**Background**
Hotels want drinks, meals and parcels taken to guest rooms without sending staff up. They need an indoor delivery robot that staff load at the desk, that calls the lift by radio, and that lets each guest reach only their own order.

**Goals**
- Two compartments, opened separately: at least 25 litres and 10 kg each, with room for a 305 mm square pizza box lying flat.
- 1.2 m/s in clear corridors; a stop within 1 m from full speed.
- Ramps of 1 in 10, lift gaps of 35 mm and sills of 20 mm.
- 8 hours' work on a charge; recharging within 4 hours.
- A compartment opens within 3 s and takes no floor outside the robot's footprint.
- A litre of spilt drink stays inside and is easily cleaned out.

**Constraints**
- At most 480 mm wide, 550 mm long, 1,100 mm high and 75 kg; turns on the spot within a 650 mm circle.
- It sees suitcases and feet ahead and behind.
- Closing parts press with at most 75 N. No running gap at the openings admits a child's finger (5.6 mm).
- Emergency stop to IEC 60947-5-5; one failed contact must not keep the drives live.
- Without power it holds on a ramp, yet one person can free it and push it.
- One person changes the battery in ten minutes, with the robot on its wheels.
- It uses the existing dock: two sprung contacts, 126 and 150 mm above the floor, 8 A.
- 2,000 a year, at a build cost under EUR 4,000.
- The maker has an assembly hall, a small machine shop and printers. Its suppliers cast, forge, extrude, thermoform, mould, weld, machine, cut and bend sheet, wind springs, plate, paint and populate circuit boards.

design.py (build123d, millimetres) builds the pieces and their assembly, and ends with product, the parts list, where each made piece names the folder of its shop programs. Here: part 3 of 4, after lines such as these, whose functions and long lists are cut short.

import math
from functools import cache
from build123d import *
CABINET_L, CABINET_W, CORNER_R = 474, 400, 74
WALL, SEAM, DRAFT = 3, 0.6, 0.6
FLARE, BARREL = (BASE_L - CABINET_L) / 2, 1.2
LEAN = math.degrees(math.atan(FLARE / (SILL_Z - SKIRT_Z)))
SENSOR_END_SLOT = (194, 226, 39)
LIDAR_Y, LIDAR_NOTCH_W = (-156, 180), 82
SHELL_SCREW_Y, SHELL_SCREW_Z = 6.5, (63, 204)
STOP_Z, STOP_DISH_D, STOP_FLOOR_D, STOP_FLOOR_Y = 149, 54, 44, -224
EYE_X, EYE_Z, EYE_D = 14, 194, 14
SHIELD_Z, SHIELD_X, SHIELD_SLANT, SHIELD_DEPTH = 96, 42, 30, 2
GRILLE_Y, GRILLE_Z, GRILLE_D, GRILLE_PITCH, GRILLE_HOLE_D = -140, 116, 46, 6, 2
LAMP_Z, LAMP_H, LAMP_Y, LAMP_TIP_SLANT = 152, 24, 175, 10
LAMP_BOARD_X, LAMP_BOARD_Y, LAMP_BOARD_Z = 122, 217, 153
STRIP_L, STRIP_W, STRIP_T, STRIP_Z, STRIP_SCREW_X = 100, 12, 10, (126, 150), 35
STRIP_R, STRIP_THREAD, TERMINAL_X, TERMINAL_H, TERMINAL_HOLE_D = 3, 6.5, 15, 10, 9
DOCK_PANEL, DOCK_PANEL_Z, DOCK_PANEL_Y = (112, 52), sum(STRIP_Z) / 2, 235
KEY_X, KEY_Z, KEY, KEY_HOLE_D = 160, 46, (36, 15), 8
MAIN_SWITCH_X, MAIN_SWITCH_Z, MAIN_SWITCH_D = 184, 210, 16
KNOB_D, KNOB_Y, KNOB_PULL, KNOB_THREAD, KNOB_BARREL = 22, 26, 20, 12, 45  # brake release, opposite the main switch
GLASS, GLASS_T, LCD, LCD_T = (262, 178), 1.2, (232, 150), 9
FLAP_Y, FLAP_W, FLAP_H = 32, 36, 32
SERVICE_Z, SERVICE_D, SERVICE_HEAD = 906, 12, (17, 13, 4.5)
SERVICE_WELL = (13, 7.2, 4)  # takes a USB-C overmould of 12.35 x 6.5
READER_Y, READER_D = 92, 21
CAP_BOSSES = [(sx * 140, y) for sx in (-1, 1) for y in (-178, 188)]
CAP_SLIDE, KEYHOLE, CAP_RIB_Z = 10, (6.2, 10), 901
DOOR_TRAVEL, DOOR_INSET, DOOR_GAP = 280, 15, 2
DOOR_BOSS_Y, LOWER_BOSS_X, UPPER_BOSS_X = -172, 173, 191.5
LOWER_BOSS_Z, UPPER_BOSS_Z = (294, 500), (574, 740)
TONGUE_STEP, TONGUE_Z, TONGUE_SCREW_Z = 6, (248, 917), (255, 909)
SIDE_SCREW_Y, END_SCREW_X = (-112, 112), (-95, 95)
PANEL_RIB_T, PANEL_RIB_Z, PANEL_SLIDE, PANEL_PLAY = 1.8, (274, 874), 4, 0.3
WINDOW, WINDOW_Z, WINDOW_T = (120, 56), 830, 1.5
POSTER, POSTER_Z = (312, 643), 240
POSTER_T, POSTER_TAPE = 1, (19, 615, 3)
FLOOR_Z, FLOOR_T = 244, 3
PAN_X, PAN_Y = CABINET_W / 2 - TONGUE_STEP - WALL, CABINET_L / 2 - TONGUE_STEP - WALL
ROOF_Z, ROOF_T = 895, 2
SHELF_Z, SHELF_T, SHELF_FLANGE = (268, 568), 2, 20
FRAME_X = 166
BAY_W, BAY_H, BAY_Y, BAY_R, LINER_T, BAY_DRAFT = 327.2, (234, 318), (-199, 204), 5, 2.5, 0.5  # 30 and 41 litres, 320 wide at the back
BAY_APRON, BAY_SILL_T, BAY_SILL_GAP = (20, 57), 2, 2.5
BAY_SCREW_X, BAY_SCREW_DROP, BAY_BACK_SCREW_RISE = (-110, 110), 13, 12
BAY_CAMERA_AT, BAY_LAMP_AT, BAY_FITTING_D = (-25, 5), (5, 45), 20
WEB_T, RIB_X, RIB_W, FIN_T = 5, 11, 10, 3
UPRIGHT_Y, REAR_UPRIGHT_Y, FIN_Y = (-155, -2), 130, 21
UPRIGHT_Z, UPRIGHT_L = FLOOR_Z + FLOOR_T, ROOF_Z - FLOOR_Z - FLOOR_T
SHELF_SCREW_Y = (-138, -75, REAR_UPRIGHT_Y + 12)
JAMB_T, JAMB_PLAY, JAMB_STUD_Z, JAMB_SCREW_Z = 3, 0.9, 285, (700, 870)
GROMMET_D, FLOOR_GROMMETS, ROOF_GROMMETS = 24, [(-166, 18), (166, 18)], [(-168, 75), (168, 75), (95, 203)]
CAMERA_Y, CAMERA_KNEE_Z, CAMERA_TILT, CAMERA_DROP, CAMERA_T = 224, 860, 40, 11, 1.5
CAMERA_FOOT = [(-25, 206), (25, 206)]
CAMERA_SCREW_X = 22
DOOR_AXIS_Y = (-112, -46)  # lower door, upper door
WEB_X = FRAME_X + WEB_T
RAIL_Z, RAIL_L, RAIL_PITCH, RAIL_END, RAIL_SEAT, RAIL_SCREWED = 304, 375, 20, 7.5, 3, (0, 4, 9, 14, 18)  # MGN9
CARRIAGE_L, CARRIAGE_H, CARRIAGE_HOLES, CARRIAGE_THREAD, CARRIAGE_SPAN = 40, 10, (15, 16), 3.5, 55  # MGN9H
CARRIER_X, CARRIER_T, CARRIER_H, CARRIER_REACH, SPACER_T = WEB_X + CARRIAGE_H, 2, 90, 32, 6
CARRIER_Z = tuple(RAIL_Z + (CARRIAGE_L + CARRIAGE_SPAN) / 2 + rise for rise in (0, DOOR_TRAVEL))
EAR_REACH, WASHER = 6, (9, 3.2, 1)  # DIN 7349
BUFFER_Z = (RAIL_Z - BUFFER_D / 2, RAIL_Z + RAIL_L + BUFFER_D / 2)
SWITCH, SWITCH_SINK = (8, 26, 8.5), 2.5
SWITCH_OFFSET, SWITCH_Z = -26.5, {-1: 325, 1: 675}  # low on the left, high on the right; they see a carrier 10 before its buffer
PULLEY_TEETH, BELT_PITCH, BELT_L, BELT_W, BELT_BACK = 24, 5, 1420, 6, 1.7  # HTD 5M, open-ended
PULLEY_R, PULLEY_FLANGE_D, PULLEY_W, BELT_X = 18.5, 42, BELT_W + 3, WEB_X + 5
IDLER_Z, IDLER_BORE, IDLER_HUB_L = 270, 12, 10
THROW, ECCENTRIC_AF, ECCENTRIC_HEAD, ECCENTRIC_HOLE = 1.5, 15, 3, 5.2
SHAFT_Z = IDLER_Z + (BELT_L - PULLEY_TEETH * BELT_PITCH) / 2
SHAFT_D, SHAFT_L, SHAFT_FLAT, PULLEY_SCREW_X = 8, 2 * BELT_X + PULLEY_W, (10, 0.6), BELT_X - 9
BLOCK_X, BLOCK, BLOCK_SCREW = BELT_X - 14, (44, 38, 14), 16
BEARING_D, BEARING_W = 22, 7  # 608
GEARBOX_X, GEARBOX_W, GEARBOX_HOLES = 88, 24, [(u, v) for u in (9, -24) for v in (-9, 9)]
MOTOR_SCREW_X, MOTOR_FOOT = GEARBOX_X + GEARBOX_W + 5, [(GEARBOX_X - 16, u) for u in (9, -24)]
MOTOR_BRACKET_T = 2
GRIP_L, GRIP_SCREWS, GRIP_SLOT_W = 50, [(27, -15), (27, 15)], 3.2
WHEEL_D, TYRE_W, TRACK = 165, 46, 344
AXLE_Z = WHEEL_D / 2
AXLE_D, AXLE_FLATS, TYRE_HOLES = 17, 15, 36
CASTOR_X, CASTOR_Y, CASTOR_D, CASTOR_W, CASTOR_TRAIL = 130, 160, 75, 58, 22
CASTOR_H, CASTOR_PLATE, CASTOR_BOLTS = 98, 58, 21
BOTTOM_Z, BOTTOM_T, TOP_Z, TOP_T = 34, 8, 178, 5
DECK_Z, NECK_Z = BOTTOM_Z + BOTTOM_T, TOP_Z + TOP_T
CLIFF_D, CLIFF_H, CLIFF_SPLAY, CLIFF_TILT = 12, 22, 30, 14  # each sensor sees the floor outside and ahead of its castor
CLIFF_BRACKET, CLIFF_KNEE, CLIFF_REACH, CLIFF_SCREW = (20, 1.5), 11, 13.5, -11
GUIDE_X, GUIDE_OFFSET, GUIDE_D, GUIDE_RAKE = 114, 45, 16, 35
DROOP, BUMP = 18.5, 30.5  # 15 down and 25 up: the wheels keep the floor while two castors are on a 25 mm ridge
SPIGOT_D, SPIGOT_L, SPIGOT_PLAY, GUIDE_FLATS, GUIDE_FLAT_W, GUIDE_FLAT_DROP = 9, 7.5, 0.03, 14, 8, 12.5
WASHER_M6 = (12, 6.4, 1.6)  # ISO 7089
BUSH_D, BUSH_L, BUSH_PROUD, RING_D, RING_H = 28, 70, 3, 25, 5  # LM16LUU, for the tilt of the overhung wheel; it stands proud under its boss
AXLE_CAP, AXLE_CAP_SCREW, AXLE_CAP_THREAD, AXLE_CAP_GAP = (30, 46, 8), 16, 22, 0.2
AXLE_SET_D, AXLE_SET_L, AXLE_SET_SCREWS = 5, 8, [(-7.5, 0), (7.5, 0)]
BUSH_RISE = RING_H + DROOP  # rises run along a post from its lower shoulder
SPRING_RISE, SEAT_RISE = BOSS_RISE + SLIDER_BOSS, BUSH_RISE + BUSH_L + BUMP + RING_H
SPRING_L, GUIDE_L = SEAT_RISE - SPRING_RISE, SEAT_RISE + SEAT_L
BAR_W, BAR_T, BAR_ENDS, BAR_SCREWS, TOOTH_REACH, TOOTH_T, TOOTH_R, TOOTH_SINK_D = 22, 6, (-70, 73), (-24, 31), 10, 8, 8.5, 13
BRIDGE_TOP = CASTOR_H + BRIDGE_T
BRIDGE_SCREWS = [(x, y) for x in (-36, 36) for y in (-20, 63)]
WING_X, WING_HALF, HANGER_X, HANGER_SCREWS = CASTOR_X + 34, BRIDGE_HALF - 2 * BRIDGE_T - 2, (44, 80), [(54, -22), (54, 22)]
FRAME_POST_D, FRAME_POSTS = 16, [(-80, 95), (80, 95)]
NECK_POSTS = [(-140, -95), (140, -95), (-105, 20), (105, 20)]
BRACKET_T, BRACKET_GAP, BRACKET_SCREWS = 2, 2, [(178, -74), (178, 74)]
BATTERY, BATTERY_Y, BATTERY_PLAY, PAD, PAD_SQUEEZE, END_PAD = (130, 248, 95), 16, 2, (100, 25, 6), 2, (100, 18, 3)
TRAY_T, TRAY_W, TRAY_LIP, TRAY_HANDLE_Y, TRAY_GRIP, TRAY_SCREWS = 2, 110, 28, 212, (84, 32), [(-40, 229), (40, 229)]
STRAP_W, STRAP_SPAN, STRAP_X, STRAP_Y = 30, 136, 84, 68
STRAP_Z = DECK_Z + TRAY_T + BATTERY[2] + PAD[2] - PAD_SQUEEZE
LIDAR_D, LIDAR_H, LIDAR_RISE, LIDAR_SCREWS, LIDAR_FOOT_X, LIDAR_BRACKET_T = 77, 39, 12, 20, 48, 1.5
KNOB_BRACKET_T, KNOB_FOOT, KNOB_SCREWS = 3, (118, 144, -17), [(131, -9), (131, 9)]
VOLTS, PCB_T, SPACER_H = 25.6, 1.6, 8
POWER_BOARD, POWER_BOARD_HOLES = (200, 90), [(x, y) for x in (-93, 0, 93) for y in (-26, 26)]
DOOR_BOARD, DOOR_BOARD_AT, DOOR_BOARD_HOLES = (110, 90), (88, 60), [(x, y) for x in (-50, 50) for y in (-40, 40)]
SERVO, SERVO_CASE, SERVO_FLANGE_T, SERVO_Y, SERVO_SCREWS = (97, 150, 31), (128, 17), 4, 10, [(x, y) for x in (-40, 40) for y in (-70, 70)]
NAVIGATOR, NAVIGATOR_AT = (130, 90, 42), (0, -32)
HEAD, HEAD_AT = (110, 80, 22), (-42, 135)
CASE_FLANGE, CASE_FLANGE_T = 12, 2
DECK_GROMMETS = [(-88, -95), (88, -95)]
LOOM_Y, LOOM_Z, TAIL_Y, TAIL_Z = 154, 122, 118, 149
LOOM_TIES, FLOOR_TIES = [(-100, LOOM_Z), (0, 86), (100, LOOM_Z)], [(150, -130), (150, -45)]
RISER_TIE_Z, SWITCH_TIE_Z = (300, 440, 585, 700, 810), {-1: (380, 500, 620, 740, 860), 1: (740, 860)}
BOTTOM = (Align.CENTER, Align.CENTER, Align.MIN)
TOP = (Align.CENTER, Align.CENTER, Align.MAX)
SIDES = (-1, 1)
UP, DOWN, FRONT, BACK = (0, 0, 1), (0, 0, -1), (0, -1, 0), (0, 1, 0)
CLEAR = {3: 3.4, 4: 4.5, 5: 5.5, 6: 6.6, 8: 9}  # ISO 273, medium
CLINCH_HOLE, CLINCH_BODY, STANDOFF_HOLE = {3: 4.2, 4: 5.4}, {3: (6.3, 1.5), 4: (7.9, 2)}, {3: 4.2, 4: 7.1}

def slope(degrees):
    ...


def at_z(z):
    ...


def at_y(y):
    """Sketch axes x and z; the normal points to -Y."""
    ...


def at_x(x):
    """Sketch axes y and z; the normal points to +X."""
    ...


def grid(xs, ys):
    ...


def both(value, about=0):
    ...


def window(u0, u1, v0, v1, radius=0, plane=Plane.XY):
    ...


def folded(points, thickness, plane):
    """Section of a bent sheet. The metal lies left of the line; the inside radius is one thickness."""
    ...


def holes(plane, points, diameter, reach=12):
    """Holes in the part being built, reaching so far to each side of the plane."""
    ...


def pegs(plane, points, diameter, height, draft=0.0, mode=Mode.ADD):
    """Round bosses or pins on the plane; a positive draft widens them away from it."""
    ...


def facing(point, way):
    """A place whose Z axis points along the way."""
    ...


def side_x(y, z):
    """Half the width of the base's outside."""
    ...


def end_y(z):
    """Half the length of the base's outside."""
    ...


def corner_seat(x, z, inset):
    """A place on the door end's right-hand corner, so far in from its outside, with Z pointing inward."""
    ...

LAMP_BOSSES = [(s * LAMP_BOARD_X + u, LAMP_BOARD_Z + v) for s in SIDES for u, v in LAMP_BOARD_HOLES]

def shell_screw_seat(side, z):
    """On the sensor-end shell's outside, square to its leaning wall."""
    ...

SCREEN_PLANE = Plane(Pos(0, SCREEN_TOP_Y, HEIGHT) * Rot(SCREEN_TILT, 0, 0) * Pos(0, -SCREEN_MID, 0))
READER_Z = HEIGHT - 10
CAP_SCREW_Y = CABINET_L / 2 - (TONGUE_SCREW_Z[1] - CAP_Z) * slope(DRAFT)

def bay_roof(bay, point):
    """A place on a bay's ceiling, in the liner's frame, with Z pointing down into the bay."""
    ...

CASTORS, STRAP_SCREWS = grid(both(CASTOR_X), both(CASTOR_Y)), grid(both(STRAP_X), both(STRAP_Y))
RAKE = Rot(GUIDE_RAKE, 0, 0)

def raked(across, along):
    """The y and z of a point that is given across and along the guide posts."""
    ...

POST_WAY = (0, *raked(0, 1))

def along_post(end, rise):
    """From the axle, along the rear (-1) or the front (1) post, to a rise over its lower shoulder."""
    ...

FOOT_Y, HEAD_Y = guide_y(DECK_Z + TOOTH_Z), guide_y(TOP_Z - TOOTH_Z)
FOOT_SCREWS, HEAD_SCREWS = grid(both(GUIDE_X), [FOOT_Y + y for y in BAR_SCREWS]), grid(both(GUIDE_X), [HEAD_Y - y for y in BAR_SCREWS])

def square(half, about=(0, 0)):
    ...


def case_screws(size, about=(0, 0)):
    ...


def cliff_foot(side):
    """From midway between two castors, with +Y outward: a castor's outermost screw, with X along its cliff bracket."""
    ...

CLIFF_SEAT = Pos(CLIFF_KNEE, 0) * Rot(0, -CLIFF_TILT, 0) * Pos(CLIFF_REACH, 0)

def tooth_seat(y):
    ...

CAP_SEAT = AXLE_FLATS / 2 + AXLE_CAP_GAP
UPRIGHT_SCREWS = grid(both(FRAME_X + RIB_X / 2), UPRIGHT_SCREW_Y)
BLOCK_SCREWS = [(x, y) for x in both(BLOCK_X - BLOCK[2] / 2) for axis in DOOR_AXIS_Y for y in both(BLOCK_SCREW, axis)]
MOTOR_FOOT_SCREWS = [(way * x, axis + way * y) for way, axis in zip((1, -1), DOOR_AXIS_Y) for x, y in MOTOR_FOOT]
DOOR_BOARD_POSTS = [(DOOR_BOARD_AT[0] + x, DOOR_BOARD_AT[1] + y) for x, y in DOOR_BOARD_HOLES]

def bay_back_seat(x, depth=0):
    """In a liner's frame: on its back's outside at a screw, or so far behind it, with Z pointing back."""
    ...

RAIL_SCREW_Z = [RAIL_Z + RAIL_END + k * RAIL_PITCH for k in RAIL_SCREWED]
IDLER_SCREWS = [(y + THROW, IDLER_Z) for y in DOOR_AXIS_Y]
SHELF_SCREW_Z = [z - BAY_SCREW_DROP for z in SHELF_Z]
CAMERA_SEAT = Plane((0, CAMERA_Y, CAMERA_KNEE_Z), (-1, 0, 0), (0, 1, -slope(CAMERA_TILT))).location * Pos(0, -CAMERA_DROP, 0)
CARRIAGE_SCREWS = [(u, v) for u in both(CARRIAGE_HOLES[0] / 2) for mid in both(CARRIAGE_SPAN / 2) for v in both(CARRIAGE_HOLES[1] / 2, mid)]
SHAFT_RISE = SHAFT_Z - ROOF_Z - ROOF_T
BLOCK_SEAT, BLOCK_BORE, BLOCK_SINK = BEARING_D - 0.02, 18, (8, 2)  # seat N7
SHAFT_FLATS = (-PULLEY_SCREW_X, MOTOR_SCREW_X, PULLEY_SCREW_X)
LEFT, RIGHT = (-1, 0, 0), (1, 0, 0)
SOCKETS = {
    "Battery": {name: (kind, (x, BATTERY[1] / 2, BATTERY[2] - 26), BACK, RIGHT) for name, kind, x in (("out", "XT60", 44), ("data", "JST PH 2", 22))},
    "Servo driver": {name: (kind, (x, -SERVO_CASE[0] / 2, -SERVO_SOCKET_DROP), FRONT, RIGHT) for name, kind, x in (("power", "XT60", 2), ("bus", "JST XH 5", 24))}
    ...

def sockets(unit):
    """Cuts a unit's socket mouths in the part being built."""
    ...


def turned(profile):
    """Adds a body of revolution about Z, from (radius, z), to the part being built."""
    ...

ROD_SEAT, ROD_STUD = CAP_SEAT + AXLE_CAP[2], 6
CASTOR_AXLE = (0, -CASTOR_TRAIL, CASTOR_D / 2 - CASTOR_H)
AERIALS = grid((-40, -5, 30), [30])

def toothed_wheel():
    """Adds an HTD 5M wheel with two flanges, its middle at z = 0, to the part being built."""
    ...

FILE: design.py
def make_idler_wheel():
    with BuildPart() as idler:
        toothed_wheel()
        holes(Plane.XY, [(0, 0)], 15.1)
    return idler.part


def make_idler_hub():
    low, high = both(PULLEY_W / 2 + 0.2, BELT_X - WEB_X)
    with BuildPart() as hub:
        turned([(IDLER_BORE / 2, 0), (8.5, 0), (8.5, low), (7.5, low), (7.5, high), (8.5, high), (8.5, IDLER_HUB_L), (IDLER_BORE / 2, IDLER_HUB_L)])
    return hub.part


def make_belt():
    with BuildPart() as belt:
        with BuildSketch():
            SlotCenterToCenter(SHAFT_Z - IDLER_Z, 2 * (PULLEY_R + BELT_BACK), rotation=90)
            SlotCenterToCenter(SHAFT_Z - IDLER_Z, 2 * PULLEY_R, rotation=90, mode=Mode.SUBTRACT)
        extrude(amount=BELT_W / 2, both=True)
    return belt.part


def make_door_gearmotor():
    """Worm gearbox on z = 0, its output on Z, motor and encoder toward -X."""
    with BuildPart() as motor:
        extrude(window(-31, 15, *both(16), 3), GEARBOX_W)
        pegs(at_x(-31), [(0, GEARBOX_W / 2)], 28, -38)
        extrude(window(-83, -69, *both(12), 2, at_z(-2)), GEARBOX_W + 2)
        holes(Plane.XY, [(0, 0)], 12.1, GEARBOX_W)
        holes(at_z(GEARBOX_W / 2), [(0, 0)], 20.4, 4.05)
        holes(Plane.XY, GEARBOX_HOLES, 3, 6)
        sockets("Door gearmotor")
    return motor.part


def make_gearmotor_output():
    """Hollow shaft with its worm wheel, and a collar for the set screw."""
    low, high = both(4, GEARBOX_W / 2)
    with BuildPart() as output:
        turned([(SHAFT_D / 2 + 0.01, 0.5), (6, 0.5), (6, low), (10, low), (10, high), (6, high), (6, GEARBOX_W + 1), (10, GEARBOX_W + 1), (10, GEARBOX_W + 9), (SHAFT_D / 2 + 0.01, GEARBOX_W + 9)])
        holes(at_y(10), [(0, MOTOR_SCREW_X - GEARBOX_X)], 4, 8)
    return output.part


def make_motor_bracket():
    """The gearbox sits on its face at x = 0; z = 0 is the roof."""
    with BuildPart() as bracket:
        extrude(folded([(-24, 0), (0, 0), (0, SHAFT_RISE + 14)], MOTOR_BRACKET_T, at_y(15)), 45)
        holes(at_x(0), [(u, SHAFT_RISE + v) for u, v in GEARBOX_HOLES], CLEAR[3], 3)
        holes(at_x(0), [(0, SHAFT_RISE)], 13, 3)
        holes(Plane.XY, [(x - GEARBOX_X, y) for x, y in MOTOR_FOOT], CLEAR[3], 3)
    return bracket.part


def snap_in(unit, hole, wall, depth, face):
    """A round fitting that snaps into a wall, whose face is at z = 0. face: (radius, z) from the flange's rim to the axis."""
    with BuildPart() as fitting:
        body = hole / 2 - 0.1
        turned([(0, -depth), (body - 0.5, -depth), (body, -wall - 3), (body + 0.5, -wall - 0.1), (body, -wall - 0.1), (body, 0), (hole / 2 + 3, 0), *face])
        sockets(unit)
    return fitting.part


def make_bay_camera():
    return snap_in("Bay camera", BAY_FITTING_D, LINER_T, 18, [(12, 2), (6, 2), (4, 5), (0, 5.5)])


def make_bay_lamp():
    return snap_in("Bay lamp", BAY_FITTING_D, LINER_T, 18, [(12, 2), (8, 3), (0, 3.5)])


def make_cliff_sensor():
    return snap_in("Cliff sensor", CLIFF_D, CLIFF_BRACKET[1], CLIFF_H, [(8, 1.5), (4.5, 1.5), (4, 0.5), (0, 0.5)])


def make_fingerprint_reader():
    return snap_in("Fingerprint reader", READER_D, WALL, 12, [(12.5, 2), (9, 2), (8, 0.8), (0, 0.8)])


def make_depth_camera():
    with BuildPart() as camera:
        extrude(window(*both(32), *both(9), 2), 11)
        holes(at_z(11), grid((-20, 0, 20), [0]), 8, 1)
        holes(Plane.XY, grid(both(CAMERA_SCREW_X), [0]), 3, 6)
        sockets("Depth camera")
    return camera.part


def make_touchscreen():
    """Cover glass with its face at z = 0, and the display behind it."""
    with BuildPart() as screen:
        extrude(window(*both(GLASS[0] / 2), *both(GLASS[1] / 2), 6), -GLASS_T)
        extrude(window(*both(LCD[0] / 2), *both(LCD[1] / 2), 3), -LCD_T)
        extrude(window(10, 70, LCD[1] / 2 - 22, LCD[1] / 2), -14)
        sockets("Touchscreen")
    return screen.part


def make_service_socket():
    """The panel's face is at z = 0. The USB-C receptacle begins at the floor of a well that takes the plug's overmould."""
    body, (wide, high, proud) = SERVICE_D / 2 - 0.05, SERVICE_HEAD
    with BuildPart() as socket:
        turned([(0, -14), (body - 0.5, -14), (body, -5), (body + 0.4, -ROOF_T - 0.1), (body, -ROOF_T - 0.1), (body, 0), (0, 0)])
        extrude(window(*both(wide / 2), *both(high / 2), 3), proud)
        extrude(window(*both(SERVICE_WELL[0] / 2), *both(SERVICE_WELL[1] / 2), 1, at_z(proud)), -SERVICE_WELL[2], mode=Mode.SUBTRACT)
        extrude(window(*both(4.2), *both(1.3), 1.2, at_z(proud - SERVICE_WELL[2])), -6.7, mode=Mode.SUBTRACT)
    return socket.part


def grommet(sheet):
    radius = GROMMET_D / 2
    with BuildPart() as ring:
        turned([(radius - 2, -1.5), (radius + 0.3, -1.5), (radius + 1, 0), (radius, 0), (radius, sheet), (radius + 2, sheet), (radius + 2, sheet + 1.5), (radius - 2, sheet + 1.5)])
    return ring.part


MOUNT_H = 4


def make_tie_mount():
    """Self-adhesive; the bundle lies along X on its saddle."""
    with BuildPart() as mount:
        Box(12.5, 12.5, 1.2, align=BOTTOM)
        Box(8, 4, MOUNT_H, align=BOTTOM)
        with Locations((0, 0, 1.2)):
            Box(4, 4, 1.6, align=BOTTOM, mode=Mode.SUBTRACT)
    return mount.part


# ================================================================ standard parts
HEADS = {"ISO7380": {3: (5.7, 1.65, 2), 4: (7.6, 2.2, 2.5), 5: (9.5, 2.75, 3), 6: (10.5, 3.3, 4), 8: (14, 4.4, 5)},
         "ISO4762": {3: (5.5, 3, 2.5), 6: (10, 6, 5)}, "TAPPING": {2.9: (5.5, 2.4, 2), 3.5: (6.6, 2.9, 2.5)}}


def screw(standard, size, length):
    """The head bears on z = 0, and the shank points down."""
    across, high, key = HEADS[standard][size]
    rim, radius, tip = across / 2, size / 2, size * (0.4 if standard == "TAPPING" else 0.12)
    crown = [(rim, 0.9 * high), (0.9 * rim, high)] if standard == "ISO4762" else [(rim, 0.2 * high), (0.82 * rim, 0.62 * high), (0.62 * key, high)]
    with BuildPart() as part:
        turned([(0, -length), (radius - tip, -length), (radius, tip * (2 if standard == "TAPPING" else 1) - length), (radius, 0), (rim, 0), *crown, (0, high)])
        with BuildSketch(at_z(high)):
            RegularPolygon(key / 2, 6, major_radius=False)
        extrude(amount=-0.6 * high, mode=Mode.SUBTRACT)
    return part.part


def set_screw(size, length):
    radius = size / 2
    with BuildPart() as part:
        turned([(0, -length), (radius - 0.45, -length), (radius, 0.5 - length), (radius, 0), (0, 0)])
        with BuildSketch():
            RegularPolygon(radius / 2, 6, major_radius=False)
        extrude(amount=-radius, mode=Mode.SUBTRACT)
    return part.part


def shoulder_screw(size, length, shoulder_d, shoulder_l, head_d, head_h):
    """DIN 923; its shoulder stands on z = 0."""
    top = shoulder_l + head_h
    with BuildPart() as stud:
        turned([(0, -length), (size / 2 - 0.5, -length), (size / 2, 0.5 - length), (size / 2, 0), (shoulder_d / 2, 0), (shoulder_d / 2, shoulder_l), (head_d / 2, shoulder_l), (head_d / 2, top), (0, top)])
        with Locations((0, 0, top)):
            Box(head_d + 0.5, head_h / 2, head_h / 2, align=TOP, mode=Mode.SUBTRACT)
    return stud.part


def clinch_nut(size):
    shank, (across, high) = CLINCH_HOLE[size] / 2, CLINCH_BODY[size]
    with BuildPart() as nut:
        turned([(size / 2, -0.9), (shank, -0.9), (shank, 0), (across / 2, 0), (across / 2, high), (size / 2, high)])
    return nut.part


def make_insert():
    with BuildPart() as insert:
        turned([(2, -6), (2.5, -6), (2.5, 0), (2, 0)])
    return insert.part


def hexagon_spacer(size, across_flats, height):
    with BuildPart() as spacer:
        with BuildSketch():
            RegularPolygon(across_flats / 2, 6, major_radius=False)
        extrude(amount=height)
        pegs(Plane.XY, [(0, 0)], size, -5)
        holes(at_z(height), [(0, 0)], size, height - 2)
    return spacer.part


# ================================================================ where everything goes, and in which order
# Machine screws, set screws and studs come with a locking patch on their threads.
# Of the joins called glue, lenses, window, sonar and guide bushes are bonded; the others are self-adhesive
PLACES, MOUNTS, JOINS, SPRINGS = {}, {}, [], []
BODIES, JOINTS, STOPS, COUPLES, DRIVES, ROLLERS = {"frame": []}, [], [], [], [], []
TURNS = {1: Location(), -1: Rot(0, 0, 180)}
HAND = {-1: "left", 1: "right"}


def place(piece, *places):
    """Enters copies of a piece, and gives their names."""
    first = len(PLACES.setdefault(piece, []))
    PLACES[piece] += places
    return [f"{piece}-{first + k + 1}" for k in range(len(places))]


def one(piece, at=Location()):
    return place(piece, at)[0]


def where(copy):
    piece, _, number = copy.rpartition("-")
    return PLACES[piece][int(number) - 1]


def listed(vector):
    return [round(v, 4) for v in vector]


def way_of(at, way=UP):
    """A direction of a copy's own frame, in the robot's."""
    return listed((at * Pos(*way)).position - at.position)


def put(copies, way, travel):
    return {"put": [copies] if isinstance(copies, str) else list(copies), "from": listed(way), "travel": travel}


def group(name, steps, way, travel):
    """Built aside, then put in as one."""
    return [{"group": name, "steps": steps}, put("@" + name, way, travel)]


def fit(piece, places, travel=25, join=None):
    """Steps that bring small parts in along their own axes. join: (the copy that takes them, how)."""
    ways = {}
    for name, at in zip(place(piece, *places), places):
        ways.setdefault(tuple(way_of(at)), []).append(name)
        if join:
            JOINS.append([name, *join])
    return [put(names, way, travel) for way, names in ways.items()]


def above(z, points):
    return [Pos(x, y, z) for x, y in points]


def below(z, points):
    return [Pos(x, y, z) * Rot(180, 0, 0) for x, y in points]


def outward(side, x, y, z):
    """On one side of the robot, with Z pointing out and Y up."""
    return Plane((side * x, y, z), (0, side, 0), (side, 0, 0)).location


def forward(x, y, z):
    """Z points out of the door end, and Y up."""
    return Plane((x, y, z), RIGHT, FRONT).location


def joint(name, kind, on, copies, at, axis, **more):
    BODIES[name] = list(copies)
    JOINTS.append({"name": name, "type": kind, "on": on, "moves": name, "at": listed(at), "axis": list(axis), **more})


def copies_in(steps):
    return [c for step in steps for c in (copies_in(step["steps"]) if "group" in step else step["put"]) if c[0] != "@"]


def mounts(host, normal, places):
    """Steps that stick tie mounts on a face. places: {name: (point, the bundle's way)}."""
    steps = fit("Tie mount", [Plane(point, along, normal).location for point, along in places.values()], 6, (host, "glue"))
    MOUNTS.update(zip(places, copies_in(steps)))
    return steps


def castor(end, side):
    """Steps that fit a wing, at the door end (-1) or the sensor end (1), with its post, castor and cliff sensor."""
    x, y = centre = (side * CASTOR_X, end * CASTOR_Y)
    name, top = f"{'door' if end < 0 else 'sensor'} end {HAND[side]}", Pos(x, y, CASTOR_H)
    axle, foot = top * Pos(*CASTOR_AXLE), TURNS[end] * Pos(0, CASTOR_Y, BRIDGE_TOP) * cliff_foot(side * end)
    plate, fork, wheels, bracket = one("Castor plate", top), one("Castor fork", top), one("Castor wheels", axle * Rot(0, 90, 0)), one("Cliff bracket", foot)
    joint(name + " swivel", "hinge", "frame", [fork], (x, y, CASTOR_H - 15), UP)
    joint(name + " castor", "hinge", name + " swivel", [wheels], axle.position, RIGHT)
    ROLLERS.append([name + " castor", wheels])
    plain = [p for p in square(CASTOR_BOLTS, centre) if p != (x + side * CASTOR_BOLTS, y + end * CASTOR_BOLTS)]
    return [*fit("Hexagon post", above(BRIDGE_TOP, [centre])), *fit("Screw M6x16", below(CASTOR_H, [centre])), put([plate, fork, wheels], DOWN, 30), *fit("Screw M6x12", above(BRIDGE_TOP, plain)),
            put(bracket, UP, 20), *fit("Screw M6x14", [foot * Pos(0, 0, CLIFF_BRACKET[1])]), *fit("Screw M4x6", [foot * Pos(CLIFF_SCREW, 0, CLIFF_BRACKET[1])]),
            *fit("Cliff sensor", [foot * CLIFF_SEAT * Rot(180, 0, 0)], join=(bracket, "snap"))]


def castor_bridge():
    frame = TURNS[-1] * Pos(0, CASTOR_Y, 0)
    steps = [{"put": [one("Castor bridge", frame * Pos(0, 0, DECK_Z))]}, *castor(-1, -1), *castor(-1, 1)]
    return [*group("bridge", steps, UP, 120), *fit("Screw M6x16", [frame * at for at in below(BOTTOM_Z, BRIDGE_SCREWS)])]


def castor_hanger(side):
    frame = Pos(0, CASTOR_Y, 0) * TURNS[side]
    steps = [{"put": [one("Castor hanger", frame)]}, *castor(1, side)]
    return [*group(HAND[side] + " hanger", steps, DOWN, 30), *fit("Screw M6x12", [frame * at for at in above(NECK_Z, HANGER_SCREWS)]),
            *fit("Screw M6x16", above(NECK_Z, [(side * CASTOR_X, CASTOR_Y)]))]


def wheel_unit(side):
    """A hub motor clamped in its carrier, on two sprung posts between foot and head, with a damper. It is built on the bench, and stood on the bottom plate."""
    name, axle = HAND[side], Pos(side * GUIDE_X, 0, AXLE_Z) * RAKE
    hub, out, back_down = outward(side, (TRACK - TYRE_W) / 2, 0, AXLE_Z), (side, 0, 0), Rot(180, 0, 0)

    def on_posts(rise, turn=Location()):
        return [axle * Pos(0, end * GUIDE_OFFSET, along_post(end, rise)) * turn for end in SIDES]

    def post_screws(seats):
        return [*fit("Washer M6", seats), *fit("Screw M6x12", [at * Pos(0, 0, WASHER_M6[2]) for at in seats])]

    carrier, stator = one("Wheel carrier", Pos(axle.position)), one("Hub stator", Plane(hub.position, (0, *raked(1, 0)), out).location)
    brake, rotor, tyre = one("Hub brake", hub), one("Hub rotor", hub), one("Tyre", hub)
    bushes = fit("Guide bush", on_posts(BUSH_RISE), 50, (carrier, "glue"))
    unit = [{"put": [carrier]}, *bushes, put([stator, brake, rotor, tyre], out, 55), *fit("Axle cap", [axle * Pos(0, 0, CAP_SEAT)], 75),
            *fit("Cap screw M6x20", [axle * at for at in above(ROD_SEAT, grid([0], both(AXLE_CAP_SCREW)))]),  # tightened first, to 10 N m
            *fit("Set screw M5x8", [axle * at for at in above(AXLE_FLATS / 2 + AXLE_SET_L, AXLE_SET_SCREWS)])]  # tightened to 4 N m
    low_rings, high_rings = (place("Rubber ring", *on_posts(rise)) for rise in (0, SEAT_RISE - RING_H))
    guides, springs = place("Guide post", *on_posts(-SPIGOT_L)), place("Wheel spring", *on_posts(SPRING_RISE))
    damper, rod, head = one("Damper body", axle), one("Damper rod", axle), Pos(side * GUIDE_X, HEAD_Y, TOP_Z) * back_down
    damped_head = [{"put": [one("Guide head", head)]}, put([damper, rod], POST_WAY, 120), *fit("Damper nut", [head * tooth_seat(0).location], 100)]
    JOINS.extend([ring, guide, "press"] for ring, guide in zip(low_rings + high_rings, guides * 2))
    joint(name + " suspension", "slide", "frame", [c for c in copies_in(unit) if c not in (rotor, tyre)] + [rod], on_posts(SPRING_RISE)[0].position, POST_WAY, range=[-DROOP, BUMP])
    joint(name + " wheel", "hinge", name + " suspension", [rotor, tyre], (side * TRACK / 2, 0, AXLE_Z), RIGHT)
    STOPS.extend({"joint": name + " suspension", "at": at, "between": [copies_in(bushes)[0], rings[0]]} for at, rings in ((-DROOP, low_rings), (BUMP, high_rings)))
    SPRINGS.extend({"copy": c, "from": [name + " suspension", listed(where(c).position)], "to": ["frame", listed((where(c) * Pos(0, 0, SPRING_L)).position)]} for c in springs)
    DRIVES.append({"joint": name + " wheel", "by": [stator, rotor], "rated": 8, "peak": 15, "speed": 1200, "brake": True})
    ROLLERS.append([name + " wheel", tyre])
    strut = [{"put": [one("Guide foot", Pos(side * GUIDE_X, FOOT_Y, DECK_Z))]}, put(guides, POST_WAY, 20), put(low_rings, POST_WAY, 150), *group(name + " wheel unit", unit, POST_WAY, 190),
             *post_screws(on_posts(-TOOTH_T, back_down)), put(high_rings, POST_WAY, 40), put(springs, POST_WAY, 90), *fit("Spring seat", on_posts(SEAT_RISE)),
             *group(name + " guide head", damped_head, POST_WAY, 20), *post_screws(on_posts(GUIDE_L + TOOTH_T))]
    return [*group(name + " strut", strut, UP, 40), *fit("Screw M6x14", below(BOTTOM_Z, [p for p in FOOT_SCREWS if p[0] * side > 0]))]


def base_electrics():
    spacers, steps = [(x, y - CASTOR_Y) for x, y in POWER_BOARD_HOLES], []
    for k, y in enumerate(both(STRAP_Y), 1):
        strap = one("Battery strap", Pos(0, y, DECK_Z))
        aside = [{"put": [strap]}, *fit("Battery pad", below(STRAP_Z, [(0, y)]), 110, (strap, "glue")),
                 *mounts(strap, UP, {f"{HAND[s]} strap {k}": ((s * (STRAP_SPAN / 2 - 10), y, STRAP_Z + TRAY_T), BACK) for s in SIDES})]
        steps += group(strap.lower(), aside, UP, 150)
    steps += fit("Screw M5x8", above(DECK_Z + TRAY_T, STRAP_SCREWS))
    for side in SIDES:
        steps += mounts("Battery strap-1", (side, 0, 0), {HAND[side] + " brake": ((side * (STRAP_SPAN / 2 + TRAY_T), -STRAP_Y, STRAP_Z - 10), BACK)})
    return [*steps, *fit("Frame post", above(DECK_Z, FRAME_POSTS)), *fit("Screw M8x16", below(BOTTOM_Z, FRAME_POSTS)),
            *fit("Board spacer", above(BRIDGE_TOP, spacers)), put(one("Power board", Pos(0, -CASTOR_Y, BRIDGE_TOP + SPACER_H)), UP, 80),
            *fit("Screw M3x6", above(BRIDGE_TOP + SPACER_H + PCB_T, spacers))]


def battery():
    """It slides in on its tray, with the robot on its wheels and the sensor end's shell off, and is then plugged in from the same end."""
    tray, floor = one("Battery tray", Pos(0, 0, DECK_Z)), Pos(0, BATTERY_Y, DECK_Z + TRAY_T)
    pads = fit("Battery end pad", [floor * TURNS[s] * forward(0, BATTERY[1] / 2 + BATTERY_PLAY, TRAY_LIP / 2) for s in SIDES], 10, (tray, "glue"))
    pack = [{"put": [tray]}, *pads, put(one("Battery", floor), UP, 40)]
    return [*group("battery", pack, BACK, 360), *fit("Screw M5x8", above(DECK_Z + TRAY_T, TRAY_SCREWS))]


KNOB_SEAT = facing((MAIN_SWITCH_X, KNOB_Y, MAIN_SWITCH_Z), BACK)

def brake_release():
    """It needs no power, and stays out while the robot is pushed."""
    housing, knob = one("Release housing", KNOB_SEAT), one("Release knob", KNOB_SEAT)
    joint("brake release", "slide", "frame", [knob], KNOB_SEAT.position, BACK, range=[0, KNOB_PULL], holds_by=[knob, housing])
    STOPS.extend({"joint": "brake release", "at": at, "between": [knob, housing]} for at in (0, KNOB_PULL))
    return [put(one("Release bracket"), UP, 20), *fit("Screw M4x8", above(NECK_Z + KNOB_BRACKET_T, KNOB_SCREWS)), put([housing, knob], BACK, 50),
            *fit("Release nut", [KNOB_SEAT * at for at in below(-KNOB_BRACKET_T, [(0, 0)])], 45)]


DECK_TIES = {"deck 1": (-102, 150, BACK), "deck 2": (-30, 212, RIGHT), "deck 3": (100, 204, RIGHT), "deck plug": (25, 212, RIGHT), "left motor": (-87, 30, BACK), "right motor": (87, 30, BACK)}


def top_deck():
    """The top plate comes with neck posts, computer, lidars and brake release on it, and the servo driver and two castors under it."""
    raised = [{"put": [one("Lidar bracket", Pos(0, LIDAR_Y[0], NECK_Z))]}, put(one("Lidar", Pos(0, LIDAR_Y[0], NECK_Z + LIDAR_RISE) * TURNS[-1]), UP, 20),
              *fit("Screw M3x6", below(NECK_Z + LIDAR_RISE - LIDAR_BRACKET_T, square(LIDAR_SCREWS, (0, LIDAR_Y[0]))))]
    deck = [{"put": [one("Top plate", Pos(0, 0, TOP_Z))]}, *fit("Neck post", above(NECK_Z, NECK_POSTS)), *fit("Screw M8x16", below(TOP_Z, NECK_POSTS)),
            *group("raised lidar", raised, UP, 70), *fit("Screw M4x6", above(NECK_Z + LIDAR_BRACKET_T, grid(both(LIDAR_FOOT_X), LIDAR_Y[:1]))),
            put([one("Lidar", Pos(0, LIDAR_Y[1], NECK_Z)), one("Navigation computer", Pos(*NAVIGATOR_AT, NECK_Z))], UP, 70),
            *fit("Screw M3x10", below(TOP_Z, square(LIDAR_SCREWS, (0, LIDAR_Y[1])))), *fit("Screw M3x6", above(NECK_Z + CASE_FLANGE_T, case_screws(NAVIGATOR, NAVIGATOR_AT)), 70),
            *fit("Deck grommet", above(TOP_Z, DECK_GROMMETS), 10),
            put(one("Servo driver", Pos(0, SERVO_Y, TOP_Z)), DOWN, 20), *fit("Screw M4x8", below(TOP_Z - SERVO_FLANGE_T, [(x, SERVO_Y + y) for x, y in SERVO_SCREWS])),
            *mounts("Top plate-1", DOWN, {name: ((x, y, TOP_Z), along) for name, (x, y, along) in DECK_TIES.items()}), *mounts("Top plate-1", UP, {"neck": ((-96, -56, NECK_Z), BACK)}),
            *brake_release(), *castor_hanger(-1), *castor_hanger(1)]
    steps = [*group("top deck", deck, UP, 190), *fit("Screw M6x16", above(NECK_Z, grid(both(CASTOR_X), [-CASTOR_Y]))), *fit("Screw M8x16", above(NECK_Z, FRAME_POSTS)),
             *fit("Screw M6x12", above(NECK_Z, HEAD_SCREWS))]
    for side in SIDES:
        bracket = one("Shell bracket", TURNS[side])
        standoffs = place("Standoff M4", *[shell_screw_seat(side, z) * Pos(0, 0, -WALL - BRACKET_GAP - BRACKET_T) for z in SHELL_SCREW_Z])
        JOINS.extend([c, bracket, "press"] for c in standoffs)
        steps += group(HAND[side] + " shell bracket", [{"put": [bracket]}, put(standoffs, way_of(where(standoffs[0]), DOWN), 10)], (side, 0, 0), 40)
        steps += fit("Screw M4x8", [TURNS[side] * at for at in above(NECK_Z + BRACKET_T, BRACKET_SCREWS)])
    return steps


DOORS = ("lower door", "upper door")
RIDERS, BUFFERS, IDLERS, PULLEYS, GRIPS = ([], []), {}, {}, {}, {}


def side_frame(side):
    """A door upright with both rails, their carriages, buffers, switches and idlers."""
    out, upright = (side, 0, 0), one(HAND[side].capitalize() + " upright", Pos(side * FRAME_X, 0, UPRIGHT_Z))
    steps = [{"put": [upright]}]
    for upper, y in enumerate(DOOR_AXIS_Y):
        carriages = place("Carriage", *[outward(side, WEB_X, y, z) for z in both(CARRIAGE_SPAN / 2, CARRIER_Z[upper])])
        RIDERS[upper].extend(carriages)
        BUFFERS[upper, side] = place("Door buffer", *[outward(side, WEB_X, y, z) for z in BUFFER_Z])
        IDLERS[upper, side] = one("Idler wheel", outward(side, BELT_X, y, IDLER_Z))
        steps += [put(one("Rail", outward(side, WEB_X, y, RAIL_Z)), out, 20), *fit("Cap screw M3x8", [outward(side, WEB_X + RAIL_SEAT, y, z) for z in RAIL_SCREW_Z]),
                  put(carriages[0], UP, RAIL_L + 10), put(carriages[1], UP, RAIL_L + 10), put(BUFFERS[upper, side], out, 20),
                  put([one("Idler hub", outward(side, WEB_X, y, IDLER_Z)), IDLERS[upper, side]], out, 20)]
    switches = [outward(side, WEB_X, y + SWITCH_OFFSET, SWITCH_Z[side]) for y in DOOR_AXIS_Y]
    steps += [*fit("Idler eccentric", [Plane((side * (WEB_X + IDLER_HUB_L), y, IDLER_Z), BACK, out).location for y in DOOR_AXIS_Y]),
              *fit("Screw M5x18", [outward(side, WEB_X + IDLER_HUB_L + ECCENTRIC_HEAD, y, z) for y, z in IDLER_SCREWS]),
              *fit("End switch", switches), *fit("Screw M3x10", [at * Pos(0, 0, SWITCH[2] - SWITCH_SINK) for at in switches])]
    lanes = {f"{HAND[side]} {door} {k}": ((side * WEB_X, y + SWITCH_OFFSET, z), UP) for door, y in zip(DOORS, DOOR_AXIS_Y) for k, z in enumerate(SWITCH_TIE_Z[side], 1)}
    riser = {f"{HAND[side]} riser {k}": ((side * (FRAME_X + RIB_X / 2), UPRIGHT_Y[1], z), UP) for k, z in enumerate(RISER_TIE_Z, 1)}
    steps += mounts(upright, out, lanes) + mounts(upright, BACK, riser)
    return group(HAND[side] + " side frame", steps, UP, 30)


def tongue_nuts(t, z):
    """Places inside the flanges of floor or roof."""
    return [outward(-s, t - PAN_X, y, z) for s in SIDES for y in SIDE_SCREW_Y] + [forward(x, PAN_Y - t, z) for x in END_SCREW_X]


def cabinet_frame():
    floor = one("Cabinet floor", Pos(0, 0, FLOOR_Z))
    rear = place("Rear upright", Pos(-FRAME_X, REAR_UPRIGHT_Y, ROOF_Z) * Rot(0, 180, 0), Pos(FRAME_X, REAR_UPRIGHT_Y, UPRIGHT_Z))
    frame = [{"put": [floor]}, *fit("Clinch nut M4", tongue_nuts(FLOOR_T, TONGUE_SCREW_Z[0]), 8, (floor, "press")), *fit("Floor grommet", above(FLOOR_Z, FLOOR_GROMMETS)),
             *mounts(floor, UP, {f"floor {k}": ((x, y, UPRIGHT_Z), BACK) for k, (x, y) in enumerate(FLOOR_TIES, 1)}),
             *side_frame(-1), *side_frame(1), put(rear, UP, 25), *fit("Screw M5x16", below(FLOOR_Z, UPRIGHT_SCREWS))]
    steps = [*group("cabinet frame", frame, UP, 30), *fit("Screw M8x16", above(UPRIGHT_Z, NECK_POSTS))]
    for level, (z, screw_z) in enumerate(zip(SHELF_Z, SHELF_SCREW_Z)):
        shelf = one("Shelf", Pos(0, 0, z))
        nuts = [outward(-s, SHELF_T - FRAME_X, y, screw_z) for s in SIDES for y in SHELF_SCREW_Y]
        nuts += [facing((x, BAY_Y[0] + LINER_T + SHELF_T, screw_z), BACK) for x in BAY_SCREW_X] + [Pos(0, 0, z) * bay_back_seat(x, SHELF_T) for x in BAY_SCREW_X]
        underneath = mounts(shelf, DOWN, {HAND[s] + " shelf": ((s * 100, 28, z - SHELF_T), RIGHT) for s in SIDES}) if level else []
        steps += group(f"shelf {level + 1}", [{"put": [shelf]}, *fit("Clinch nut M4", nuts, 8, (shelf, "press")), *underneath], UP, ROOF_Z + 30 - z)
        steps += fit("Screw M4x10", [outward(s, WEB_X, y, screw_z) for s in SIDES for y in SHELF_SCREW_Y], 40)
    return steps


def door_drive(upper):
    """Cross shaft with gearmotor, bearing blocks and pulleys. The upper door's is the lower door's, turned half round."""
    name, y, turn = DOORS[upper], DOOR_AXIS_Y[upper], -1 if upper else 1
    shaft, seat = one("Cross shaft", Pos(0, y, SHAFT_Z) * TURNS[turn]), outward(turn, GEARBOX_X, y, SHAFT_Z)
    case, output = one("Door gearmotor", seat), one("Gearmotor output", seat)
    motor = [{"put": [case, output]}, put(one("Motor bracket", Pos(turn * GEARBOX_X, y, ROOF_Z + ROOF_T) * TURNS[turn]), (-turn, 0, 0), 20),
             *fit("Screw M3x6", [seat * at for at in below(-MOTOR_BRACKET_T, GEARBOX_HOLES)])]
    steps, turning = [{"put": [shaft]}, *group(name + " motor", motor, (turn, 0, 0), 130)], [shaft, output]
    for side in SIDES:
        block, race = one("Bearing block", outward(side, BLOCK_X, y, SHAFT_Z)), outward(side, BLOCK_X - BEARING_W, y, SHAFT_Z)
        inner, outer = one("Bearing inner ring", race), one("Bearing outer ring", race)
        PULLEYS[upper, side] = one("Drive pulley", outward(side, BELT_X, y, SHAFT_Z))
        JOINS.extend([[outer, block, "press"], [inner, shaft, "press"]])  # the inner ring is a push fit, which the pulley's nose locates
        steps += [*group(f"{name} {HAND[side]} bearing", [{"put": [block]}, put([inner, outer], (side, 0, 0), 15)], (side, 0, 0), 45), put(PULLEYS[upper, side], (side, 0, 0), 30)]
        turning += [inner, PULLEYS[upper, side]]
    set_screws = fit("Set screw M4x6", above(SHAFT_Z + SHAFT_D / 2 - SHAFT_FLAT[1] + 6, [(turn * x, y) for x in SHAFT_FLATS]))
    joint(name + " shaft", "hinge", "frame", turning + copies_in(set_screws), (0, y, SHAFT_Z), RIGHT)
    DRIVES.append({"joint": name, "by": [case, output], "rated": 40, "peak": 42, "speed": 125, "brake": True})
    return group(name + " drive", steps + set_screws, UP, 50)


ROOF_TIES = [(-120, -141, RIGHT), (5, -141, RIGHT), (-120, -79, RIGHT), (5, -79, RIGHT), (52, -150, BACK), (52, -85, BACK), (52, -28, BACK), (132, -92, BACK), (132, -28, BACK), (-20, 28, RIGHT)]


def roof_deck():
    roof, top = one("Cabinet roof", Pos(0, 0, ROOF_Z)), ROOF_Z + ROOF_T
    nuts, head_screws = tongue_nuts(ROOF_T, TONGUE_SCREW_Z[1]) + below(ROOF_Z, BLOCK_SCREWS), case_screws(HEAD, HEAD_AT)
    standoffs = place("Standoff M3", *above(ROOF_Z, DOOR_BOARD_POSTS))
    JOINS.extend([c, roof, "press"] for c in standoffs)
    camera = [{"put": [one("Camera bracket")]}, *fit("Clinch nut M3", below(ROOF_Z - CAMERA_T, CAMERA_FOOT), 8, ("Camera bracket-1", "press")),
              *fit("Depth camera", [CAMERA_SEAT]), *fit("Screw M3x6", [CAMERA_SEAT * at for at in below(-CAMERA_T, grid(both(CAMERA_SCREW_X), [0]))])]
    deck = [{"put": [roof]}, *fit("Clinch nut M4", nuts, 8, (roof, "press")), *fit("Clinch nut M3", below(ROOF_Z, MOTOR_FOOT_SCREWS + head_screws), 8, (roof, "press")), put(standoffs, DOWN, 15),
            *fit("Roof grommet", above(ROOF_Z, ROOF_GROMMETS), 10), *fit("Service socket", [outward(-1, PAN_X, FLAP_Y, SERVICE_Z)], join=(roof, "snap")),
            *mounts(roof, UP, {f"roof {k}": ((x, y, top), along) for k, (x, y, along) in enumerate(ROOF_TIES, 1)}),
            *door_drive(0), *door_drive(1), *fit("Screw M4x40", above(top + BLOCK[1] - BLOCK_SINK[1], BLOCK_SCREWS), 50), *fit("Screw M3x6", above(top + MOTOR_BRACKET_T, MOTOR_FOOT_SCREWS), 45),
            put(one("Head computer", Pos(*HEAD_AT, top)), UP, 30), *fit("Screw M3x6", above(top + CASE_FLANGE_T, head_screws), 35),
            *fit("Aerial", [Pos(*HEAD_AT) * at for at in above(top + HEAD[2], AERIALS)]),
            put(one("Door board", Pos(*DOOR_BOARD_AT, ROOF_Z + SPACER_H)), UP, 30), *fit("Screw M3x6", above(ROOF_Z + SPACER_H + PCB_T, DOOR_BOARD_POSTS)),
            *group("camera", camera, DOWN, 20), *fit("Screw M3x6", above(top, CAMERA_FOOT))]
    return [*group("roof deck", deck, UP, 80), *fit("Screw M5x16", above(top, UPRIGHT_SCREWS))]


def belts():
    """Each is cut from the roll, led round pulley and idler with the eccentric turned slack, closed by its grip, and then tightened."""
    steps = []
    for (upper, side), idler in IDLERS.items():
        name, y = f"{DOORS[upper]} {HAND[side]} idler", DOOR_AXIS_Y[upper]
        belt = one("Belt", outward(side, BELT_X, y, (IDLER_Z + SHAFT_Z) / 2))
        GRIPS[upper, side] = one("Belt grip", Plane((side * CARRIER_X, y, CARRIER_Z[upper]), BACK, (side, 0, 0)).location)
        joint(name, "hinge", "frame", [idler], (side * BELT_X, y, IDLER_Z), RIGHT)
        if side < 0:
            COUPLES.append({"follows": DOORS[upper] + " shaft", "drive": DOORS[upper], "ratio": 360 / (PULLEY_TEETH * BELT_PITCH), "between": [PULLEYS[upper, side], GRIPS[upper, side]], "belt": belt})
        COUPLES.append({"follows": name, "drive": DOORS[upper] + " shaft", "between": [idler, PULLEYS[upper, side]], "belt": belt})
        steps += [{"put": [belt], "in_place": "threaded"}, put(GRIPS[upper, side], (side, 0, 0), 20)]
    return steps


def bays():
    steps = []
    for bay, (piece, z, screw_z) in enumerate(zip(("Lower liner", "Upper liner"), SHELF_Z, SHELF_SCREW_Z)):
        at = Pos(0, 0, z)
        tub = one(piece, at)
        steps += [put(tub, FRONT, 430), *fit("Screw M4x8", [at * bay_back_seat(x, -LINER_T) * Rot(180, 0, 0) for x in BAY_SCREW_X]),
                  *fit("Bay camera", [at * bay_roof(bay, BAY_CAMERA_AT)], join=(tub, "snap")), *fit("Bay lamp", [at * bay_roof(bay, BAY_LAMP_AT)], join=(tub, "snap"))]
        tray = one("Drip tray", at * Pos(0, 0, LINER_T))
        JOINS.append([tray, tub, "rests"])
        steps.append(put(tray, FRONT, 430))
        if bay:
            steps += [put(one("Bay sill"), FRONT, 60), *fit("Screw M4x10", [forward(x, BAY_Y[0] - BAY_SILL_T, screw_z) for x in BAY_SCREW_X])]
        else:
            steps += [put(one("Threshold"), FRONT, 60), *fit("Screw M4x10", [forward(x, BAY_Y[0] - WALL, screw_z) for x in BAY_SCREW_X]),
                      *fit("Safety mat", [Location()], 15, ("Threshold-1", "glue"))]
    return steps + fit("Jamb stud", [forward(x, UPRIGHT_Y[0], JAMB_STUD_Z) for x in both(FRAME_X + RIB_X / 2)])


def jambs():
    """They come from the sides once the lower door hangs."""
    left, right = place("Jamb", *[Pos(0, UPRIGHT_Y[0] - JAMB_T / 2, 0) * TURNS[s] * forward(0, 0, 0) for s in SIDES])
    return [put(left, LEFT, 45), put(right, RIGHT, 45), *fit("Screw M3x8", [forward(x, UPRIGHT_Y[0] - JAMB_T, z) for x, z in grid(both(FRAME_X + RIB_X / 2), JAMB_SCREW_Z)])]


def hang_door(upper):
    """The door takes its carriers aside, slides in from the front, and is screwed to carriages and belt grips from the sides."""
    name, y, z = DOORS[upper], DOOR_AXIS_Y[upper], CARRIER_Z[upper]
    level, bosses = ("Upper", grid(both(UPPER_BOSS_X), UPPER_BOSS_Z)) if upper else ("Lower", grid(both(LOWER_BOSS_X), LOWER_BOSS_Z))
    aside = [{"put": [one(level + " door")]}, put([one(f"{level} {HAND[s]} carrier", Pos(0, 0, z)) for s in SIDES], BACK, 30),
             *fit("Tapping screw 3.5x13", [facing((x, DOOR_BOSS_Y + CARRIER_T, h), BACK) for x, h in bosses], 14)]
    steps, face = group(name, aside, FRONT, 230), CARRIER_X + CARRIER_T + upper * SPACER_T
    seats = [outward(s, face, y + u, z + v) for s in SIDES for u, v in CARRIAGE_SCREWS]
    if upper:
        steps += [{"put": [one("Carrier spacer", where(GRIPS[upper, s]))], "path": [[0, 80, 0], [s * 40, 80, 0]]} for s in SIDES] + fit("Washer", seats)
    steps += fit("Screw M3x12" if upper else "Screw M3x5", [at * Pos(0, 0, upper * WASHER[2]) for at in seats])
    steps += fit("Tapping screw 2.9x16" if upper else "Tapping screw 2.9x9.5", [outward(s, face, y + u, z + v) for s in SIDES for u, v in GRIP_SCREWS])
    ends = [-DOOR_TRAVEL, 0] if upper else [0, DOOR_TRAVEL]
    joint(name, "slide", "frame", copies_in(steps) + RIDERS[upper] + [GRIPS[upper, s] for s in SIDES], (WEB_X + 5, y, z), UP, range=ends)
    STOPS.extend({"joint": name, "at": end, "between": [carriage, buffer]} for end, carriage, buffer in zip(ends, RIDERS[upper], BUFFERS[upper, -1]))
    return steps


def cabinet_skin():
    """The cap comes off by two screws, so the door drives can be reached with both doors shut."""
    panel, cap = one("End panel", TURNS[-1]), one("Top cap")
    steps = []
    for side in SIDES:
        steps += [{"put": [one("Side panel", TURNS[side] * Pos(CABINET_W / 2, 0, 0))], "path": [[0, PANEL_SLIDE, 0], [side * 40, 0, 0]]},
                  *fit("Screw M4x8", [outward(side, PAN_X + WALL, y, z) for y, z in grid(SIDE_SCREW_Y, TONGUE_SCREW_Z)])]
    steps += [*group("end panel", [{"put": [panel]}, *fit("Sensor window", [forward(0, CABINET_L / 2 - WALL, WINDOW_Z)], join=(panel, "glue"))], BACK, 90),
              *fit("Screw M4x8", [facing((x, PAN_Y + WALL, z), BACK) for x, z in grid(END_SCREW_X, TONGUE_SCREW_Z[:1])])]
    lid = [{"put": [cap]}, *fit("Insert M4", below(ROOF_Z + ROOF_T, CAP_BOSSES), join=(cap, "press")),  # melted in with their knurls
           *fit("Cap stud", below(ROOF_Z + ROOF_T, CAP_BOSSES)), *fit("Touchscreen", [SCREEN_PLANE.location], join=(cap, "glue")), *fit("Fingerprint reader", [Pos(0, READER_Y, READER_Z)], join=(cap, "snap"))]
    flap = one("Service flap", Pos(0.2 - CABINET_W / 2, 0, 0))
    JOINS.append([flap, "Service socket-1", "press"])
    return [*steps, {"group": "lid", "steps": lid}, {"put": ["@lid"], "path": [[0, CAP_SLIDE, 0], [0, 0, 80]]},
            *fit("Screw M4x14", [facing((x, CAP_SCREW_Y, TONGUE_SCREW_Z[1]), BACK) for x in END_SCREW_X]), put(flap, LEFT, 35)]


def base_shell(end):
    """The shell at the door end (-1) or the sensor end (1), with its lamps, its fittings and the mounts for its loom."""
    turn = TURNS[-end]
    shell = one("Door end shell" if end < 0 else "Sensor end shell", turn)
    steps = [{"put": [shell]}]
    for side in SIDES:
        lens = one(HAND[side].capitalize() + " lens", turn)
        JOINS.append([lens, shell, "glue"])
        swing = {"at": way_of(turn, (side * 196, -LAMP_Y, LAMP_Z)), "axis": list(UP), "angle": -side * 2.5}  # its outer end goes in first
        steps += [{"put": [lens], "turn": swing, "path": [way_of(turn, (-5 * side, 0, 0)), way_of(turn, (-5 * side, 20, 0))]},
                  put(one("Lamp board", turn * forward(side * LAMP_BOARD_X, PCB_T - LAMP_BOARD_Y, LAMP_BOARD_Z)), (0, -end, 0), 30)]
    steps += fit("Tapping screw 3.5x13", [turn * facing((x, PCB_T - LAMP_BOARD_Y, z), BACK) for x, z in LAMP_BOSSES])
    if end < 0:
        wall = Vector(1, slope(BARREL), -slope(LEAN))
        sonar, key = one("Sonar", forward(0, SHIELD_DEPTH - end_y(EYE_Z), EYE_Z)), one("Release key")
        JOINS.extend([[sonar, shell, "glue"], [key, shell, "glue"]])
        steps += [*fit("Stop button", [forward(0, STOP_FLOOR_Y, STOP_Z)], 60), *fit("Stop nut", [facing((0, STOP_FLOOR_Y + WALL, STOP_Z), BACK)], 45), put(sonar, BACK, 20), put(key, FRONT, 10),
                  *fit("Speaker", [Plane((WALL + 0.02 - side_x(GRILLE_Y, GRILLE_Z), GRILLE_Y, GRILLE_Z), Vector(UP).cross(wall), wall).location], join=(shell, "glue"))]
        for k, z in enumerate((KEY_Z + 22, CASTOR_H), 1):
            seat = Plane(corner_seat(KEY_X, z, WALL + 0.27))
            steps += mounts(shell, seat.z_dir, {f"skirt {k}": (seat.origin, seat.z_dir.cross(Vector(UP)).cross(seat.z_dir))})
    else:
        steps += [*fit("Charging strip", [turn * forward(0, -DOCK_PANEL_Y, z) for z in STRIP_Z]),
                  *fit("Screw M4x8", [forward(x, DOCK_PANEL_Y - WALL, z) for x, z in grid(both(STRIP_SCREW_X), STRIP_Z)]),
                  *fit("Terminal post", [forward(-TERMINAL_X, DOCK_PANEL_Y, z) for z in STRIP_Z]),
                  *fit("Main switch", [turn * forward(MAIN_SWITCH_X, -SENSOR_END_SLOT[2], MAIN_SWITCH_Z)], 210, (shell, "snap"))]
    name, flank = shell.lower()[:-2], -Vector(1, end * slope(BARREL), slope(LEAN))
    steps += mounts(shell, (0, -end, -slope(LEAN)), {f"{name} {k}": ((x, end * (end_y(z) - WALL), z), RIGHT) for k, (x, z) in enumerate(LOOM_TIES, 1)})
    steps += mounts(shell, flank, {name + " 4": ((side_x(LOOM_Y, LOOM_Z) - WALL, end * LOOM_Y, LOOM_Z), flank.cross(Vector(UP)))})
    steps += mounts(shell, flank, {name + " 5": ((side_x(TAIL_Y, TAIL_Z) - WALL, end * TAIL_Y, TAIL_Z), flank.cross(Vector(UP)).cross(flank))})
    if end > 0:
        steps += fit("Screw M4x6", [forward(-TERMINAL_X, DOCK_PANEL_Y - TERMINAL_H, z) for z in STRIP_Z])
    return group(name, steps, (0, end, 0), 260)


def poster():
    wide, long, thick = POSTER_TAPE
    tapes = fit("Poster tape", [outward(-1, CABINET_W / 2, y, POSTER_Z + POSTER[1] - 2 - long / 2) for y in both((POSTER[0] - wide) / 2)], join=("Side panel-1", "glue"))
    sheet = one("Poster", outward(-1, CABINET_W / 2 + thick, 0, POSTER_Z + POSTER[1] / 2))
    JOINS.extend([sheet, tape, "glue"] for tape in copies_in(tapes))
    return [*tapes, put(sheet, LEFT, 25)]


ORDER = [
    {"put": [one("Bottom plate", Pos(0, 0, BOTTOM_Z))]}, *castor_bridge(), *base_electrics(), *wheel_unit(-1), *wheel_unit(1), *top_deck(),
    *cabinet_frame(), *roof_deck(), *belts(), *bays(), *hang_door(0), *jambs(), *hang_door(1), *cabinet_skin(), *battery(), *base_shell(1), *base_shell(-1),
    *fit("Shell screw", [shell_screw_seat(s, z) for s in SIDES for z in SHELL_SCREW_Z]),
    *poster(),
]


# ================================================================ wiring
PINOUTS = {
    "Power board": {"J1": ["GND", "BAT"], "J2": ["GND", "VM"], "J3": ["GND", "DOCK"], "J4": ["VCAB", "VDOOR", "CANH", "GND", "GND", "CANL"], "J5": ["VNAV", "CANH", "GND", "CANL"],
                    "J6": ["CANH", "CANL", "GND", "STOP_A", "STOP_B"], "J7": ["+24V", "LAMP_B", "VSENSOR", "CLIFF_2", "GND", "VSENSOR", "CLIFF_4", "GND"],
                    "J8": ["+24V", "LAMP_A", "+24V", "LAMP_A", "+24V", "STOP_A", "+24V", "STOP_B", "VSENSOR", "TRIGGER", "ECHO", "GND", "RELEASE", "GND", "SPEAKER_P", "SPEAKER_N"],
                    "J9": ["VSENSOR", "CLIFF_1", "GND"], "J10": ["VSENSOR", "CLIFF_3", "GND"], "J11": ["CANH", "CANL"], "J12": ["VKEY", "ON", "SPEAKER_P", "SPEAKER_N"],
                    "J13": ["VBRAKE", "BRAKE"], "J14": ["VBRAKE", "BRAKE"]},
    "Door board": {"J1": ["VCAB", "VDOOR", "CANH", "GND", "GND", "CANL"], "J8": ["+12V", "GND", "CANH", "CANL"], "J6": ["VAUX", "LOWER_LAMP"], "J7": ["VAUX", "UPPER_LAMP"], "J9": ["MAT", "GND"],
                   **{ref: [f"{door}_M1", "GND", f"{door}_A", f"{door}_B", "+3V3", f"{door}_M2"] for ref, door in (("J2", "LOWER"), ("J3", "UPPER"))},
                   **{ref: ["VAUX", f"LOWER_{end}", "GND", "VAUX", f"UPPER_{end}", "GND"] for ref, end in (("J4", "LOW"), ("J5", "HIGH"))}},
    "Lamp board": {"J1": ["+24V", "LAMP"]},
}
POWER, DOOR = PINOUTS["Power board"], PINOUTS["Door board"]
USB, HALL = ["+5V", "D-", "D+", "GND"], ["+5V", "HALL_U", "HALL_V", "HALL_W", "ENC_A", "ENC_B", "NTC", "GND"]

SUPPLIES = ("+", "BAT", "DOCK", "VM", "VCAB", "VNAV", "VSENSOR", "VAUX", "VKEY", "VBRAKE")
HARNESSES = []


def colour(net, k):
    fixed = {"GND": "black", "CANH": "yellow", "CANL": "green", "D-": "white", "D+": "green", "VDOOR": "orange"}
    return "red" if net.startswith(SUPPLIES) else fixed.get(net, ("yellow", "blue", "green", "white", "brown", "violet", "grey", "pink")[k])


def pin_to_pin(a, b, nets, size, amps, first=1):
    """From a's pins, starting at first, to b's in their order."""
    return [[net, f"{a}.{first + k}", f"{b}.{k + 1}", f"{size} {colour(net, k)}", amps] for k, net in enumerate(nets)]


def cable(kind, diameter, a, b, nets=(), amps=0.2, first=1):
    cores = [[net, str(first + k), str(k + 1), colour(net, k), amps] for k, net in enumerate(nets)]
    return {"kind": kind, "d": diameter, "from": a, "to": b, **({"cores": cores} if cores else {"amps": amps})}


def header(copy, reference):
    return {"board": copy, "ref": reference, "keyed": "numbered sleeve"}


def terminal(copy, by, at, out, row=RIGHT, **more):
    """An end on a copy, given in that copy's frame."""
    return {"on": copy, "by": by, "at": listed((where(copy) * Pos(*at)).position), "out": way_of(where(copy), out), "row": way_of(where(copy), row), **more}


def socket(copy, name):
    return terminal(copy, *SOCKETS[copy.rpartition("-")[0]][name], keyed="numbered sleeve")


def ties(bundle, *names):
    """Cable ties round a bundle of that diameter, on the mounts of these names."""
    return {name: {"tie": MOUNTS[name], "at": listed((where(MOUNTS[name]) * Pos(0, 0, MOUNT_H + bundle / 2)).position), "along": way_of(where(MOUNTS[name]), RIGHT)} for name in names}
